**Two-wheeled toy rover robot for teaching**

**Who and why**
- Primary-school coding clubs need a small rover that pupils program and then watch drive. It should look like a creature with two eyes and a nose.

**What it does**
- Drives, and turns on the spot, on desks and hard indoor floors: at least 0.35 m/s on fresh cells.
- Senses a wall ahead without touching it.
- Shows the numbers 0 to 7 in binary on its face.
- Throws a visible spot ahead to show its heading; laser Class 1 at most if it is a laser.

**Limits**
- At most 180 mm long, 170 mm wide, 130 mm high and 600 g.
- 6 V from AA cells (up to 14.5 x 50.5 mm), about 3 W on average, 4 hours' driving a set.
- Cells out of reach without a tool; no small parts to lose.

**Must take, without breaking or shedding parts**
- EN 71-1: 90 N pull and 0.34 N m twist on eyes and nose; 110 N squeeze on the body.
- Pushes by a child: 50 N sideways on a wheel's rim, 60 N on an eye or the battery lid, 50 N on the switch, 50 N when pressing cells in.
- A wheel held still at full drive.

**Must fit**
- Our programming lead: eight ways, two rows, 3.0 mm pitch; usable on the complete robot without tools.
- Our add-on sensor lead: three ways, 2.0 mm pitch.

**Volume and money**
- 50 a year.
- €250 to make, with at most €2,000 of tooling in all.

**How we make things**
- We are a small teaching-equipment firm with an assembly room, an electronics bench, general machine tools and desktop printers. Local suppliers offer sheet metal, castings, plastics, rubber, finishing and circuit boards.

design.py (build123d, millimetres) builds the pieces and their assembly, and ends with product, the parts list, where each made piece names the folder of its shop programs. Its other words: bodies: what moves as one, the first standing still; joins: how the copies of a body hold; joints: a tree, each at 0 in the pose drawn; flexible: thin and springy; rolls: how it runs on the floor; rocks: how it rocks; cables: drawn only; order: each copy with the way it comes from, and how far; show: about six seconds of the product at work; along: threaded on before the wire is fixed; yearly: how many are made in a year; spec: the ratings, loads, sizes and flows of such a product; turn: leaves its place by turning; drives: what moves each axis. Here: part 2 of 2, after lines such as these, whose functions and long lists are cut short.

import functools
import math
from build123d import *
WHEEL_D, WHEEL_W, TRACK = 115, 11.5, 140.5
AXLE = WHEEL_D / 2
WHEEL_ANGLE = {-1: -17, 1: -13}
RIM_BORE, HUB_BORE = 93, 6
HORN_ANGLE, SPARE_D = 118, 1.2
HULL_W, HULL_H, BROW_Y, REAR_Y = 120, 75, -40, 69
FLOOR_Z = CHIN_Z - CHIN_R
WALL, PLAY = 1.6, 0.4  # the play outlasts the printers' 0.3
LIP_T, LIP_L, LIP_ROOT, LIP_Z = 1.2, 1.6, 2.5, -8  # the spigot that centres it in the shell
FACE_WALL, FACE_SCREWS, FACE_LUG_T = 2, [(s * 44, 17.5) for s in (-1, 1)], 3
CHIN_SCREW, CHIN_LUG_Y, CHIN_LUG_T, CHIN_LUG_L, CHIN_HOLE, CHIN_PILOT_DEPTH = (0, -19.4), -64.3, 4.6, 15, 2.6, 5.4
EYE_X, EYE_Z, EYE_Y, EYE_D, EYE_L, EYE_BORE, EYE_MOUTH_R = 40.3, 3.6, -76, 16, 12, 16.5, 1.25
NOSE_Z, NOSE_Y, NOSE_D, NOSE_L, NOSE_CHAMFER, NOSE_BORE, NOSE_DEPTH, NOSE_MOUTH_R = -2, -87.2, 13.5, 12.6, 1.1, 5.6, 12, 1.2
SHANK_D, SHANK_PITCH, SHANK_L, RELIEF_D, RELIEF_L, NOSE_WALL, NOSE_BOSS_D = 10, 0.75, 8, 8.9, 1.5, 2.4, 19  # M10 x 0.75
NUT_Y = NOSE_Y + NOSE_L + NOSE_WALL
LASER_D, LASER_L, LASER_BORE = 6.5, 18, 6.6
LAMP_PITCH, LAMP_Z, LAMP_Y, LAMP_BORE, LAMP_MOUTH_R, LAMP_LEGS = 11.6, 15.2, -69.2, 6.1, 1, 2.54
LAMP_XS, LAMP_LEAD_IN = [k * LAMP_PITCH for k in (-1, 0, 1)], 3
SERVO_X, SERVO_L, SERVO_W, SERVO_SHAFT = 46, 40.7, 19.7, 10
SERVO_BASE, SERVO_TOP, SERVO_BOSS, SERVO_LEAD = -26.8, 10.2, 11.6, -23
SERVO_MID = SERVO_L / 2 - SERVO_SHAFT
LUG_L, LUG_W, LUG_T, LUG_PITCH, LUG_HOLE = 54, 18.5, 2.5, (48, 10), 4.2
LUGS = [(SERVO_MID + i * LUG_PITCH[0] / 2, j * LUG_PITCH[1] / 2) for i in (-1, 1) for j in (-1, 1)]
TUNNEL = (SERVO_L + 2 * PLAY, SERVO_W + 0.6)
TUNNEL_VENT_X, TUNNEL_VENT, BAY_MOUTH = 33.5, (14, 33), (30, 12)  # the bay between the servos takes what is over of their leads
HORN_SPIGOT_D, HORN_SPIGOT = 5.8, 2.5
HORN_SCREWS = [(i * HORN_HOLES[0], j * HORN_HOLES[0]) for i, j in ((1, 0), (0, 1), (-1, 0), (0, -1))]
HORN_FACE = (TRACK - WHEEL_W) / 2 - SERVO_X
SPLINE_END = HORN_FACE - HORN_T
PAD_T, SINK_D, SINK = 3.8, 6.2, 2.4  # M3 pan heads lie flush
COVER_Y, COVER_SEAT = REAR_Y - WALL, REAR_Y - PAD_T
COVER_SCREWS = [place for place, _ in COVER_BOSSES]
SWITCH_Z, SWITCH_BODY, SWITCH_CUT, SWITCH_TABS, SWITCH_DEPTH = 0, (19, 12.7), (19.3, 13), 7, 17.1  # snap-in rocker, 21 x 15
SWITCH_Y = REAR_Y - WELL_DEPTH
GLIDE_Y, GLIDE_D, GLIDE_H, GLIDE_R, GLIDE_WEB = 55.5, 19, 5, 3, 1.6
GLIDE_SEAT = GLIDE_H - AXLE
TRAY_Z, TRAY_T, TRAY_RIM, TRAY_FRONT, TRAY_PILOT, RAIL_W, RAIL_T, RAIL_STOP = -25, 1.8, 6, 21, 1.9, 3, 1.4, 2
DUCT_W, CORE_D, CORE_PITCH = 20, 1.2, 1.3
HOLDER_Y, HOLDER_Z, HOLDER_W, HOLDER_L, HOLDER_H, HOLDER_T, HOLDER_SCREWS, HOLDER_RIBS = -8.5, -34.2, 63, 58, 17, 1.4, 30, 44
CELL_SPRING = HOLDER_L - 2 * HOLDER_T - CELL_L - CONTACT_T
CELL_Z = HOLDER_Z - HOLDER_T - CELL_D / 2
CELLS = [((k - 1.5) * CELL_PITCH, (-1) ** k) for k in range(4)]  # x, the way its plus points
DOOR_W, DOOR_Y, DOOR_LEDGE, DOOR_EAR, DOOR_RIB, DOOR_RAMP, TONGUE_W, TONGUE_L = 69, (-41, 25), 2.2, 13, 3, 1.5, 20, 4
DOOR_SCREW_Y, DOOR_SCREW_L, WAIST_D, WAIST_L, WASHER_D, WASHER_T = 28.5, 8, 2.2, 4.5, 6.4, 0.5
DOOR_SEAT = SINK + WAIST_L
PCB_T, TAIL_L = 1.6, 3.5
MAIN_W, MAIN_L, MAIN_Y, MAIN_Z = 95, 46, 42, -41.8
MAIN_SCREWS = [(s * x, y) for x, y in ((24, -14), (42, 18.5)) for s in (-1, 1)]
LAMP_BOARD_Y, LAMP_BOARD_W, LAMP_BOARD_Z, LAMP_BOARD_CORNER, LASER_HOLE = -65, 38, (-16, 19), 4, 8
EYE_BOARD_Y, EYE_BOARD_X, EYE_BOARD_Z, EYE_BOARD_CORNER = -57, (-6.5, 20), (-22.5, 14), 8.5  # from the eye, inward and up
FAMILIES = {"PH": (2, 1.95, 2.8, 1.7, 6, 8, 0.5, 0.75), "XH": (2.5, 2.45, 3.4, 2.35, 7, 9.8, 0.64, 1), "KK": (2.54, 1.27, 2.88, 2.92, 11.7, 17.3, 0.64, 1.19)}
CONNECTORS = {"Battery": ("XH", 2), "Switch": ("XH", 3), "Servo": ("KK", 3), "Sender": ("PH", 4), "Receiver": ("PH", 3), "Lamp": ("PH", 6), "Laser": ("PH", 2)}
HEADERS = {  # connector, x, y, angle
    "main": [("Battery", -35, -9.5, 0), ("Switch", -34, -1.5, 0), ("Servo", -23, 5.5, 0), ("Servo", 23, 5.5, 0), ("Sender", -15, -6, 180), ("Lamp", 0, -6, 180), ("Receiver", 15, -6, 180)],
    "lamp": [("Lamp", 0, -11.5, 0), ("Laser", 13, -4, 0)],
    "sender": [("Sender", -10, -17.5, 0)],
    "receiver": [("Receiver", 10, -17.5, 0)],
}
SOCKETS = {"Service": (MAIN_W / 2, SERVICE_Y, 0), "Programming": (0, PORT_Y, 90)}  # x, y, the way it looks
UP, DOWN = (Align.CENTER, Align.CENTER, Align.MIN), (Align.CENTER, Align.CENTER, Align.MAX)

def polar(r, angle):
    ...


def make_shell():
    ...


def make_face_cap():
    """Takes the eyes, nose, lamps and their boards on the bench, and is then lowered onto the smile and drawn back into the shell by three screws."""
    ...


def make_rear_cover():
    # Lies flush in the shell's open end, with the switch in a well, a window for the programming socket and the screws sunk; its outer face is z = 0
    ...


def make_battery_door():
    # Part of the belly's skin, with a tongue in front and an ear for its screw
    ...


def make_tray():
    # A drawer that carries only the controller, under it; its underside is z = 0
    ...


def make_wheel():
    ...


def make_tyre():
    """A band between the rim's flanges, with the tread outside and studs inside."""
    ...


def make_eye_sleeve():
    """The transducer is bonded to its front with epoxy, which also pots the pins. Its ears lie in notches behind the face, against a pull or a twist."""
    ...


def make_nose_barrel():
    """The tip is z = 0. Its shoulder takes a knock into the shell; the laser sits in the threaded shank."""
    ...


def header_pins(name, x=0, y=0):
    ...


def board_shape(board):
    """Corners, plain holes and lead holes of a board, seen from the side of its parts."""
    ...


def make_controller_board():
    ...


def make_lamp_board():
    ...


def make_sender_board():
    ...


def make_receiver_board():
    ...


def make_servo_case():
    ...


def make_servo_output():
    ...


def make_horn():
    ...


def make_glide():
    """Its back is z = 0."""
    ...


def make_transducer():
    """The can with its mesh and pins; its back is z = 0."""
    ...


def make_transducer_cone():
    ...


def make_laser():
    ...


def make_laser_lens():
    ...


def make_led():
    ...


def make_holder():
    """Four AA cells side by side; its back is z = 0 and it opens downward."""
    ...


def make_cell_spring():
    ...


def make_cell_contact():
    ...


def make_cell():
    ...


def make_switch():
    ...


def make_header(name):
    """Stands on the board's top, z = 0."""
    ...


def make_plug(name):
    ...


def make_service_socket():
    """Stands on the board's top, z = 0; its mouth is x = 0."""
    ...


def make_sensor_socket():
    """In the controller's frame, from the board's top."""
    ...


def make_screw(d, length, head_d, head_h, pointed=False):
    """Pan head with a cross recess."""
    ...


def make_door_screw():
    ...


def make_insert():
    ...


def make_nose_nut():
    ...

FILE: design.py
def make_retaining_washer():
    """Springs over the thread of the door's screw onto its waist."""
    with BuildPart() as washer:
        Cylinder(WASHER_D / 2, WASHER_T, align=UP)
        Hole(WAIST_D / 2 + 0.05)
    return washer.part


def at(x, y, z, z_dir=(0, 0, 1), x_dir=(1, 0, 0)):
    """A place measured from the middle of the axle."""
    return Plane((x, y, AXLE + z), x_dir=x_dir, z_dir=z_dir).location


SIDES = (-1, 1)
AHEAD, BACK, ABOVE, BELOW = (0, -1, 0), (0, 1, 0), (0, 0, 1), (0, 0, -1)
FLIP = Rot(180, 0, 0)
SERVO = {s: at(s * SERVO_X, 0, 0, (s, 0, 0), BACK) for s in SIDES}
HORN = {s: at(s * SERVO_X, 0, 0, (s, 0, 0), (0, *polar(1, WHEEL_ANGLE[s] + HORN_ANGLE))) for s in SIDES}
WHEEL = {s: at(s * TRACK / 2, 0, 0, (1, 0, 0), (0, *polar(1, WHEEL_ANGLE[s]))) for s in SIDES}
BOARD = {
    "main": at(0, MAIN_Y, MAIN_Z),
    "lamp": at(0, LAMP_BOARD_Y, 0, BACK, (-1, 0, 0)),
    "sender": at(-EYE_X, EYE_BOARD_Y, EYE_Z, BACK, (-1, 0, 0)),
    "receiver": at(EYE_X, EYE_BOARD_Y, EYE_Z, BACK, (-1, 0, 0)),
}


def socket_place(name):
    x, y, angle = SOCKETS[name]
    return BOARD["main"] * Location((x, y, PCB_T), angle)


def headers(name):
    return [BOARD[board] * Location((x, y, PCB_T), angle) for board, row in HEADERS.items() for n, x, y, angle in row if n == name]


if __name__ == "__main__":
    wheel, tyre, sleeve, case, output, horn = make_wheel(), make_tyre(), make_eye_sleeve(), make_servo_case(), make_servo_output(), make_horn()
    socket, can, cone, led, insert = make_service_socket(), make_transducer(), make_transducer_cone(), make_led(), make_insert()
    cell, spring, contact = make_cell(), make_cell_spring(), make_cell_contact()
    header, plug = {n: make_header(n) for n in CONNECTORS}, {n: make_plug(n) for n in CONNECTORS}
    short_screw, wheel_screw = (make_screw(2.2, length, 4.2, 1.8, True) for length in (8, 9.5))
    stout_screw = make_screw(2.9, 9.5, 5.5, 2.4, True)
    cover_screw, horn_screw = (make_screw(3, length, 5.6, 2.4) for length in (6, 10))
    cell_end = HOLDER_L / 2 - HOLDER_T
    assembly = Compound(children=[
        at(0, 0, 0) * make_shell(),  # Shell-1
        at(0, 0, 0) * make_face_cap(),  # Face cap-1
        *[at(x, BROW_Y + FACE_LUG_T, z, BACK) * stout_screw for x, z in FACE_SCREWS],  # Face screw
        at(CHIN_SCREW[0], CHIN_LUG_Y + CHIN_LUG_T, CHIN_SCREW[1], BACK) * wheel_screw,  # Chin screw-1
        at(0, REAR_Y, 0, AHEAD) * make_rear_cover(),  # Rear cover-1
        at(0, 0, 0) * make_battery_door(),  # Battery door-1
        at(0, 0, TRAY_Z) * make_tray(),  # Tray-1
        *[WHEEL[s] * wheel for s in SIDES],  # Wheel
        *[WHEEL[s] * tyre for s in SIDES],  # Tyre
        *[SERVO[s] * case for s in SIDES],  # Servo
        *[HORN[s] * output for s in SIDES],  # Servo output
        *[HORN[s] * horn for s in SIDES],  # Horn
        *[HORN[s] * Pos(0, 0, HORN_FACE + HORN_SPIGOT) * horn_screw for s in SIDES],  # Horn screw, thread lock
        *[HORN[s] * Pos(x, y, SPLINE_END) * FLIP * wheel_screw for s in SIDES for x, y in HORN_SCREWS],  # Wheel screw
        *[SERVO[s] * Pos(x, y, LUG_T) * stout_screw for s in SIDES for x, y in LUGS],  # Servo screw
        *[at(s * EYE_X, EYE_Y + EYE_L, EYE_Z, AHEAD) * can for s in SIDES],  # Ultrasonic transducer
        *[at(s * EYE_X, EYE_Y + EYE_L, EYE_Z, AHEAD) * cone for s in SIDES],  # Transducer cone
        *[at(s * EYE_X, EYE_BOARD_Y, EYE_Z, AHEAD) * sleeve for s in SIDES],  # Eye sleeve
        at(0, NOSE_Y, NOSE_Z, AHEAD) * make_nose_barrel(),  # Nose barrel-1
        at(0, NUT_Y, NOSE_Z, BACK) * make_nose_nut(),  # Nose nut, thread lock-1
        at(0, NOSE_Y + NOSE_DEPTH, NOSE_Z, AHEAD) * make_laser(),  # Laser module-1
        at(0, NOSE_Y + NOSE_DEPTH, NOSE_Z, AHEAD) * make_laser_lens(),  # Laser lens-1
        *[at(x, LAMP_Y, LAMP_Z, AHEAD) * led for x in LAMP_XS],  # LED
        BOARD["main"] * make_controller_board(),  # Controller board-1
        BOARD["lamp"] * make_lamp_board(),  # Lamp board-1
        BOARD["sender"] * make_sender_board(),  # Sender board-1
        BOARD["receiver"] * make_receiver_board(),  # Receiver board-1
        *[BOARD["main"] * Pos(x, y) * FLIP * short_screw for x, y in MAIN_SCREWS],  # Board screw
        *[BOARD[b] * Pos(x, y, PCB_T) * short_screw for b in ("lamp", "sender", "receiver") for (x, y), _ in board_shape(b)[1][:2]],  # Board screw
        socket_place("Service") * socket,  # Service socket-1
        socket_place("Programming") * socket,  # Programming socket-1
        BOARD["main"] * Pos(0, 0, PCB_T) * make_sensor_socket(),  # Sensor socket-1
        *[place * header["Battery"] for place in headers("Battery")],  # Battery header
        *[place * header["Switch"] for place in headers("Switch")],  # Switch header
        *[place * header["Servo"] for place in headers("Servo")],  # Servo header
        *[place * header["Sender"] for place in headers("Sender")],  # Sender header
        *[place * header["Receiver"] for place in headers("Receiver")],  # Receiver header
        *[place * header["Lamp"] for place in headers("Lamp")],  # Lamp header
        *[place * header["Laser"] for place in headers("Laser")],  # Laser header
        *[place * plug["Battery"] for place in headers("Battery")],  # Battery plug
        *[place * plug["Switch"] for place in headers("Switch")],  # Switch plug
        *[place * plug["Servo"] for place in headers("Servo")],  # Servo plug
        *[place * plug["Sender"] for place in headers("Sender")],  # Sender plug
        *[place * plug["Receiver"] for place in headers("Receiver")],  # Receiver plug
        *[place * plug["Lamp"] for place in headers("Lamp")],  # Lamp plug
        *[place * plug["Laser"] for place in headers("Laser")],  # Laser plug
        at(0, HOLDER_Y, HOLDER_Z) * make_holder(),  # Battery holder-1
        *[at(0, HOLDER_Y + s * HOLDER_SCREWS / 2, HOLDER_Z - HOLDER_T, BELOW) * short_screw for s in SIDES],  # Holder screw
        *[at(x, HOLDER_Y - way * cell_end, CELL_Z, (0, way, 0)) * spring for x, way in CELLS],  # Holder spring
        *[at(x, HOLDER_Y + way * cell_end, CELL_Z, (0, -way, 0)) * contact for x, way in CELLS],  # Holder contact
        *[at(x, HOLDER_Y - way * (cell_end - CELL_SPRING), CELL_Z, (0, way, 0)) * cell for x, way in CELLS],  # Lithium cell
        at(0, SWITCH_Y, SWITCH_Z, BACK) * make_switch(),  # Power switch-1
        *[at(x, COVER_SEAT, z, BACK) * insert for x, z in COVER_SCREWS],  # Insert
        at(0, DOOR_SCREW_Y, FLOOR_Z + DOOR_SEAT, BELOW) * insert,  # Insert-6
        at(0, GLIDE_Y, GLIDE_SEAT, BELOW) * insert,  # Insert-7
        at(0, GLIDE_Y, GLIDE_SEAT, BELOW) * make_glide(),  # Tail glide-1
        at(0, GLIDE_Y, GLIDE_SEAT - GLIDE_WEB, BELOW) * cover_screw,  # Glide screw-1
        *[at(x, REAR_Y - SINK, z, BACK) * cover_screw for x, z in COVER_SCREWS],  # Cover screw
        at(0, DOOR_SCREW_Y, FLOOR_Z + SINK, BELOW) * make_door_screw(),  # Door screw-1
        at(0, DOOR_SCREW_Y, FLOOR_Z + DOOR_SEAT - WASHER_T) * make_retaining_washer(),  # Retaining washer-1
    ])


def copies(name, *numbers):
    return [f"{name}-{n}" for n in numbers]


def put(names, way, travel):
    return {"put": names, "from": list(way), "travel": travel}


def point(x, y, z, way):
    return ["body", [x, y, AXLE + z], list(way)]


def plug_top(name, k, pin=None):
    """Where the lead leaves the k-th plug of that name: x, y, z from the middle of the axle."""
    x = 0 if pin is None else header_pins(name)[pin][0]
    p = (headers(name)[k] * Pos(x, 0, FAMILIES[CONNECTORS[name][0]][5])).position
    return p.X, p.Y, p.Z - AXLE


LANE_Z = TRAY_Z + TRAY_T + CORE_PITCH / 2  # the face's leads lie side by side in the duct, and on the tray
ARCH_Z = -16  # leads turn down into the controller's plugs from this height


def core(colour, *points):
    return {"d": CORE_D, "finish": colour + " plastic", "through": list(points)}


def through_duct(lane):
    return [point(lane * CORE_PITCH, HOLDER_Y - s * HOLDER_RIBS / 2, LANE_Z, AHEAD) for s in SIDES]


def face_lead(name, first_lane, *colours):
    ends = [(plug_top(name, 0, k), plug_top(name, 1, k)) for k in range(len(colours))]
    return [core(colour, point(x, y, z, ABOVE), point(x, y - 8, LANE_Z + 1, AHEAD), *through_duct(first_lane - k), point(*end, AHEAD)) for k, (colour, ((x, y, z), end)) in enumerate(zip(colours, ends))]


def servo_lead(s):
    # The lead is 300 long as sold; what is over lies folded in the bay between the servos
    cores, gland_x, gland_y, lane = [], SERVO_X + SERVO_LEAD, -SERVO_SHAFT - 2.5, BAY_MOUTH[0] / 3
    for k, colour in enumerate(("brown", "red", "orange")):
        (x, y, z), aside, turn = plug_top("Servo", (s + 1) // 2, k), (k - 1) * CORE_PITCH, (gland_x - lane) / 2
        cores.append(core(colour, point(s * gland_x - aside, gland_y, 0, AHEAD), point(s * (lane + turn), gland_y - turn + s * aside, 0, (-s, 0, 0)), point(s * lane + aside, gland_y, 0, BACK),
                          point(s * lane + aside, SERVO_MID + TUNNEL[0] / 2, -3, BACK), point(x, y, ARCH_Z - 3, BELOW), point(x, y, z, BELOW)))
    return cores


def laser_lead():
    cores, tail = [], NOSE_Y + NOSE_DEPTH + LASER_L
    for k, colour in enumerate(("black", "red")):
        (x, y, z), start = plug_top("Laser", 0, k), 2 * k - 1
        cores.append(core(colour, point(start, tail, NOSE_Z, BACK), point((start + x) / 2, y + (start - x) / 2, (NOSE_Z + z) / 2, (-1, 0, 0)), point(x, y, z, AHEAD)))
    return cores


def battery_lead():
    """From the holder's back, over the plus of its first cell and the minus of its last, and over the tray's front."""
    (plus, minus), y, z, left = [plug_top("Battery", 0, k) for k in (0, 1)], HOLDER_Y + HOLDER_L / 2 - 3, HOLDER_Z + 5, (-1, 0, 0)
    first, last = CELLS[0][0], CELLS[-1][0]
    return [
        core("red", point(first, y, HOLDER_Z, ABOVE), point(first - 6, y - 1.5, z, left), point(plus[0], y - 1.5, TRAY_Z + 2, ABOVE), point(plus[0], (y + plus[1]) / 2, ARCH_Z, BACK), point(*plus, BELOW)),
        core("black", point(last, y, HOLDER_Z, ABOVE), point(last - 6, y, z + 1.5, left), point(first - 4, y, z + 1.5, left), point(minus[0], y, TRAY_Z + 2, ABOVE),
             point(minus[0], (y + minus[1]) / 2, ARCH_Z, BACK), point(*minus, BELOW)),
    ]


def switch_lead():
    """Soldered to the switch, and looped behind the left servo, so that the cover draws back far enough to unplug it."""
    cores, tab_y = [], SWITCH_Y - SWITCH_DEPTH
    for s, pin in zip(SIDES, (0, 2)):
        (x, y, z), height = plug_top("Switch", 0, pin), SWITCH_Z + 6 + s * CORE_PITCH
        cores.append(core("red", point(s * SWITCH_TABS / 2, tab_y, SWITCH_Z, AHEAD), point(-14, tab_y - 8, height, (-1, 0, 0.3)), point(x + 8, tab_y, height + 6, BACK),
                          point(x, tab_y + 9, height - 6, BELOW), point(x, y, ARCH_Z - 6, BELOW), point(x, y, z, BELOW)))
    return cores


def wheel_steps(s, side):
    n, out = (s + 3) // 2, (s, 0, 0)
    return [
        {"group": side + " wheel", "steps": [{"put": copies("Wheel", n)}, put(copies("Tyre", n), out, 15), put(copies("Horn", n), (-s, 0, 0), 10), put(copies("Wheel screw", *range(4 * n - 3, 4 * n + 1)), (-s, 0, 0), 12)]},
        put([f"@{side} wheel"], out, 20), put(copies("Horn screw, thread lock", n), out, 25),
    ]


def servo_steps(s):
    n, out = (s + 3) // 2, (s, 0, 0)
    return [put(copies("Servo", n) + copies("Servo output", n), out, 50), put(copies("Servo screw", *range(4 * n - 3, 4 * n + 1)), out, 30)]


def eye_steps(n, name):
    return [
        {"group": name.lower(), "steps": [{"put": [f"{name} board-1"]}, put([f"{name} header-2"], BACK, 10), put(copies("Eye sleeve", n), AHEAD, 10), put(copies("Ultrasonic transducer", n) + copies("Transducer cone", n), AHEAD, 15)]},
        put(["@" + name.lower()], BACK, 40), put(copies("Board screw", 5 + 2 * n, 6 + 2 * n), BACK, 30),
    ]


SERVO_UNIT = "continuous rotation hobby servo, standard size, metal gears, 6 V, 1.08 N m and 1.4 A at stall, 67 rpm, 25T spline with M3 thread, two ball bearings (TowerPro MG996R 360)"
SOCKET_UNIT = "Molex Micro-Fit 3.0 socket 43045-0800, 2 x 4, angled"
TRANSDUCER_UNIT = "ultrasonic transducer 40 kHz, 16 x 12"
LASER_UNIT = "laser diode module 650 nm, Class 1, 3.3 V 20 mA, 6.5 x 18"
HOLDER_UNIT = "battery holder 4 x AA with leads, 63 x 58 x 17, 6 V 3 Ah"
SERIES = {"PH": "JST PH 2.0", "XH": "JST XH 2.5", "KK": "Molex KK 2.54"}
ON_MAIN = ["Battery header-1", "Switch header-1", *copies("Servo header", 1, 2), "Sender header-1", "Lamp header-1", "Receiver header-1", "Service socket-1", "Programming socket-1", "Sensor socket-1"]
ON_LAMP = ["Lamp header-2", "Laser header-1"]
MAIN_PLUGS = [h.replace("header", "plug") for h in ON_MAIN if "header" in h]
FACE_PLUGS = ["Lamp plug-2", "Laser plug-1", "Sender plug-2", "Receiver plug-2"]
WHEELS = {-1: "left wheel", 1: "right wheel"}

product = {
    "name": "Two-wheeled toy rover robot",
    "yearly": 50,
    "pieces": {
        "Shell": {"folder": "shell", "material": "PA12", "finish": "white plastic"},
        "Face cap": {"folder": "face_cap", "material": "PA12", "finish": "white plastic"},
        "Rear cover": {"folder": "rear_cover", "material": "PA12", "finish": "white plastic"},
        "Battery door": {"folder": "battery_door", "material": "PA12", "finish": "white plastic"},
        "Tray": {"folder": "tray", "material": "PETG", "finish": "light grey plastic"},
        "Wheel": {"folder": "wheel", "material": "PA12", "finish": "#606060 plastic"},
        "Tyre": {"folder": "tyre", "material": "rubber NR", "finish": "#606060 rubber"},
        "Eye sleeve": {"folder": "eye_sleeve", "material": "PETG", "finish": "black plastic"},
        "Nose barrel": {"folder": "nose_barrel", "material": "aluminium 6061-T6", "finish": "#868686 anodised",
                        "threads": [{"male": True, "d": SHANK_D, "pitch": SHANK_PITCH, "from": [0, 0, -NOSE_L - SHANK_L], "to": [0, 0, -NOSE_L - RELIEF_L]}]},
        "Controller board": {"folder": "controller_board", "material": "FR4", "finish": "white plastic"},
        "Lamp board": {"folder": "lamp_board", "material": "FR4", "finish": "green plastic"},
        "Sender board": {"folder": "sender_board", "material": "FR4", "finish": "green plastic"},
        "Receiver board": {"folder": "receiver_board", "material": "FR4", "finish": "green plastic"},
        "Servo": {"bought": SERVO_UNIT, "material": "ABS", "finish": "black plastic", "grams": 53},
        "Servo output": {"bought": SERVO_UNIT, "material": "brass C360", "finish": "brass", "grams": 2, "threads": [{"male": False, "d": 3, "pitch": 0.5, "from": [0, 0, SPLINE_END], "to": [0, 0, SPLINE_END - 7]}]},
        "Horn": {"bought": "aluminium servo horn 25T, cross, 42 x 26 x 2.5, four screw holes 2.4", "material": "aluminium 6061-T6", "finish": "black anodised", "grams": 3.3},
        "Tail glide": {"bought": "screw-on PTFE glide 19 x 5", "material": "PTFE", "finish": "light grey plastic", "grams": 2.5},
        "Ultrasonic transducer": {"bought": TRANSDUCER_UNIT, "material": "aluminium 5052-H32", "finish": "black paint", "grams": 2},
        "Transducer cone": {"bought": TRANSDUCER_UNIT, "material": "aluminium 5052-H32", "finish": "aluminium", "grams": 0.3},
        "Laser module": {"bought": LASER_UNIT, "material": "brass C360", "finish": "brass", "grams": 2.5},
        "Laser lens": {"bought": LASER_UNIT, "material": "acrylic", "finish": "red plastic", "grams": 0.05},
        "LED": {"bought": "red LED 5 mm, 2 V 20 mA", "material": "acrylic", "finish": "red plastic", "grams": 0.3},
        "Service socket": {"bought": SOCKET_UNIT, "material": "PA6", "finish": "black plastic", "grams": 1.5},  # for the maker's test, before the wheels go on
        "Programming socket": {"bought": SOCKET_UNIT, "material": "PA6", "finish": "black plastic", "grams": 1.5},  # the same lines, open to the rear on the whole robot
        "Sensor socket": {"bought": "JST PH 2.0 socket S3B-PH-K, 3 ways, angled", "material": "PA6", "finish": "white plastic", "grams": 0.5},
        **{f"{name} {part}": {"bought": f"{SERIES[family]} {part}, {ways} ways", "material": "PA6", "finish": "white plastic", "grams": round(0.08 * ways, 1)}
           for name, (family, ways) in CONNECTORS.items() for part in ("header", "plug") if (name, part) != ("Servo", "plug")},
        "Servo plug": {"bought": "JR plug 2.54, 3 ways", "material": "PA6", "finish": "black plastic", "grams": 0.2},  # comes on the servo's lead; turned round it does no harm, as plus is in the middle
        "Battery holder": {"bought": HOLDER_UNIT, "material": "PP", "finish": "black plastic", "grams": 13},
        "Holder spring": {"bought": HOLDER_UNIT, "material": "spring steel", "finish": "nickel", "grams": 0.3},
        "Holder contact": {"bought": HOLDER_UNIT, "material": "steel DC01", "finish": "nickel", "grams": 0.1},
        "Lithium cell": {"bought": "CELL AA", "grams": 15},  # lithium, 1.5 V 3 Ah; alkaline cells may not last the 4 hours
        "Power switch": {"bought": "SWITCH rocker"},
        "Insert": {"bought": "INSERT M3x4"},
        "Cover screw": {"bought": "ISO7045 M3x6"},
        "Glide screw": {"bought": "ISO7045 M3x6"},
        "Door screw": {"bought": "captive pan head screw M3 x 8, waist 2.2 x 4.5", "material": "stainless steel 304", "finish": "stainless steel", "grams": 0.7,
                       "threads": [{"male": True, "d": 3, "pitch": 0.5, "from": [0, 0, -WAIST_L], "to": [0, 0, -DOOR_SCREW_L]}]},
        "Retaining washer": {"bought": "nylon retaining washer for M3, 6.4 x 2.3 x 0.5", "material": "PA6", "finish": "white plastic", "grams": 0.02, "flexible": True},
        "Horn screw, thread lock": {"bought": "ISO7045 M3x10"},
        "Nose nut, thread lock": {"bought": "ISO4035 M10x0.75"},
        "Servo screw": {"bought": "TAPPING 2.9x9.5"},
        "Face screw": {"bought": "TAPPING 2.9x9.5"},
        "Chin screw": {"bought": "TAPPING 2.2x9.5"},
        "Wheel screw": {"bought": "TAPPING 2.2x9.5"},
        "Board screw": {"bought": "TAPPING 2.2x8"},
        "Holder screw": {"bought": "TAPPING 2.2x8"},
    },
    "bodies": {
        "body": ["Shell-1"],
        **{WHEELS[s]: [f"{name}-{n}" for name in ("Wheel", "Tyre", "Servo output", "Horn", "Horn screw, thread lock")] + copies("Wheel screw", *range(4 * n - 3, 4 * n + 1)) for s, n in zip(SIDES, (1, 2))},
    },
    "joins": [
        *[[name, "Shell-1", "press"] for name in copies("Insert", *range(1, 8))],
        ["Laser module-1", "Nose barrel-1", "glue"],
        ["Nose nut, thread lock-1", "Nose barrel-1", "glue"],  # the nut clamps; the glue is only its thread lock, which a spanner undoes
        ["Power switch-1", "Rear cover-1", "snap"],
        ["Retaining washer-1", "Door screw-1", "snap"],
        *[[f"Tyre-{n}", f"Wheel-{n}", "glue"] for n in (1, 2)],  # stretched over a flange, and glued along both edges
        *[[f"Eye sleeve-{n}", other, "glue"] for n in (1, 2) for other in (f"Ultrasonic transducer-{n}", "Face cap-1")],
        *[[name, "Controller board-1", "solder"] for name in ON_MAIN],
        *[[name, "Lamp board-1", "solder"] for name in ON_LAMP + copies("LED", 1, 2, 3)],
        *[[name, "Sender board-1", "solder"] for name in ("Sender header-2", "Ultrasonic transducer-1")],
        *[[name, "Receiver board-1", "solder"] for name in ("Receiver header-2", "Ultrasonic transducer-2")],
        *[[f"Holder {part}-{n}", "Battery holder-1", "crimp"] for part in ("spring", "contact") for n in (1, 2, 3, 4)],  # riveted by the holder's maker
        *[[name, name.replace("plug", "header"), "press"] for name in MAIN_PLUGS + FACE_PLUGS],  # pushed home by hand on sprung contacts, and pulled off again
    ],
    "joints": [{"name": WHEELS[s], "type": "hinge", "on": "body", "moves": WHEELS[s], "at": [s * (SERVO_X + SERVO_BOSS), 0, AXLE], "axis": [1, 0, 0]} for s in SIDES],
    # Speed is the servo's free speed at 6 V; peak is what the 1.05 A gives that fresh alkaline cells would drive through it at stall (lithium cells give more), and rated what its fuse holds
    "drives": [{"joint": WHEELS[s], "by": [f"Servo-{n}", f"Servo output-{n}"], "rated": 0.15, "peak": 0.75, "speed": 400} for s, n in zip(SIDES, (1, 2))],
    "rolls": {"along": list(AHEAD), "wheels": [["left wheel", "Tyre-1"], ["right wheel", "Tyre-2"]]},  # it also steers and spins, by unequal wheel speeds
    "rocks": {"axis": [1, 0, 0], "centre": [0, 0, AXLE], "range": [0, 6]},
    # Supply rails
    #   VBAT  6 V, about 7.2 V from fresh cells, up to 3.5 A for a moment: four lithium AA cells, a 2 A resettable fuse, the power switch (the stop) and a reverse-cell MOSFET, in that order
    #   +7V2  7.2 V, 110 mA: the controller's step-up converter, which holds it while starting servos pull VBAT down as far as 2 V
    #   +3V3  3.3 V, 80 mA: the controller's regulator, from +7V2
    #   the holder and the switch each have a two-core lead with its own plug on the controller
    # Loads
    #   left and right servo  VBAT, 0.2 A each running and 1.4 A at stall on 6 V, up to 1.7 A on fresh cells, each behind a 0.35 A resettable fuse that a held wheel trips; own bridges: pulses from the controller, by their three-core leads
    #   left eye (sender)     +7V2, 30 mA, bridge on the sender board: bursts from the controller, by the four-core lead
    #   right eye (receiver)  +3V3, 3 mA, amplifier on the receiver board: echo level to the controller's comparator, by the three-core lead
    #   three lamps           +3V3, 6 mA each, from the controller's pins, by the six-core lead to the lamp board
    #   laser                 +3V3, 20 mA, transistor on the lamp board, by the six-core lead and its own two cores
    "cables": [
        *battery_lead(), *switch_lead(), *servo_lead(-1), *servo_lead(1), *laser_lead(),
        *face_lead("Sender", -3, "yellow", "white", "black", "red"),
        *face_lead("Receiver", 6, "blue", "black", "red"),
        *face_lead("Lamp", 3, "red", "green", "yellow", "orange", "white", "black"),
    ],
    "order": [
        {"put": ["Shell-1"]}, put(copies("Insert", 1, 2, 3, 4, 5), BACK, 10), put(copies("Insert", 6, 7), BELOW, 15), put(["Tail glide-1"], BELOW, 10), put(["Glide screw-1"], BELOW, 12),
        {"group": "face", "steps": [
            {"put": ["Face cap-1"]},
            {"group": "nose", "steps": [{"put": ["Nose barrel-1"]}, put(["Laser module-1", "Laser lens-1"], BACK, 12)]}, put(["@nose"], AHEAD, 25), put(["Nose nut, thread lock-1"], BACK, 40),
            {"group": "lamps", "steps": [{"put": ["Lamp board-1"]}, put(ON_LAMP, BACK, 10), put(copies("LED", 1, 2, 3), AHEAD, 10)]},
            put(["@lamps"], BACK, 45), put(copies("Board screw", 5, 6), BACK, 35),
            *eye_steps(1, "Sender"), *eye_steps(2, "Receiver"), put(FACE_PLUGS, BACK, 30)]},
        {"put": ["@face"], "path": [[0, -LIP_L - PLAY, 0], [0, 0, 65]]}, put(copies("Face screw", 1, 2), BACK, 120), put(["Chin screw-1"], BACK, 140),
        *servo_steps(-1), *servo_steps(1),
        put(["Battery holder-1", *copies("Holder spring", 1, 2, 3, 4), *copies("Holder contact", 1, 2, 3, 4)], BELOW, 25), put(copies("Holder screw", 1, 2), BELOW, 30),
        {"group": "tray", "steps": [{"put": ["Controller board-1"]}, put(ON_MAIN, ABOVE, 10), put(["Tray-1"], ABOVE, 25), put(copies("Board screw", 1, 2, 3, 4), BELOW, 10)]},
        put(["@tray"], BACK, 55),
        {"put": MAIN_PLUGS, "path": [[0, 0, 17], [0, 45, 0]]},  # the plugs come in with their leads, and are only pushed home here
        {"group": "cover", "steps": [{"put": ["Rear cover-1"]}, put(["Power switch-1"], BACK, 20)]}, put(["@cover"], BACK, 30), put(copies("Cover screw", 1, 2, 3, 4, 5), BACK, 10),
        *wheel_steps(-1, "left"), *wheel_steps(1, "right"),
        put(copies("Lithium cell", 1, 2, 3, 4), BELOW, 20),
        {"group": "door", "steps": [{"put": ["Battery door-1"]}, put(["Retaining washer-1"], ABOVE, 5)]},
        {"put": ["@door"], "turn": {"at": [0, DOOR_Y[0], AXLE + FLOOR_Z + 0.5], "axis": [1, 0, 0], "angle": -55}, "path": [[0, 0, -15]]}, put(["Door screw-1"], BELOW, 12),
    ],
    "show": [
        {"light": True, "seconds": 0.5},
        {"move": {"roll": 400}, "seconds": 2.2},
        {"move": {"rock": 5}, "seconds": 0.4},
        {"move": {"rock": 0}, "seconds": 0.6},
        {"move": {"roll": 0}, "seconds": 2.2},
    ],
    "spec": {"grams": 490, "size": [152, 156, 115], "volts": 6, "watts": 3, "run_hours": 4, "loads": [
        # The pull and the squeeze of the toy standard EN 71-1, a child's push on what stands out, and the servos' stall on fresh lithium cells
        {"on": "Nose barrel-1", "newtons": 90, "way": list(AHEAD)},
        {"on": "Shell-1", "newtons": 110, "way": list(BELOW), "at": [0, 0, AXLE + HULL_H / 2]},
        {"on": "Ultrasonic transducer-1", "newtons": 60, "way": list(BACK)},
        {"on": "Ultrasonic transducer-2", "newtons": 90, "way": list(AHEAD)},
        {"on": "Wheel-2", "newtons": 50, "way": [-1, 0, 0], "at": [(TRACK + WHEEL_W) / 2, 0, AXLE + (WHEEL_D + RIM_BORE) / 4]},
        {"on": "Power switch-1", "newtons": 50, "way": list(AHEAD)},
        {"on": "Battery holder-1", "newtons": 50, "way": list(ABOVE)},
        {"on": "Battery door-1", "newtons": 60, "way": list(ABOVE)},
        *[{"joint": WHEELS[s], "newton_metres": 1.3} for s in SIDES],
    ]},
}
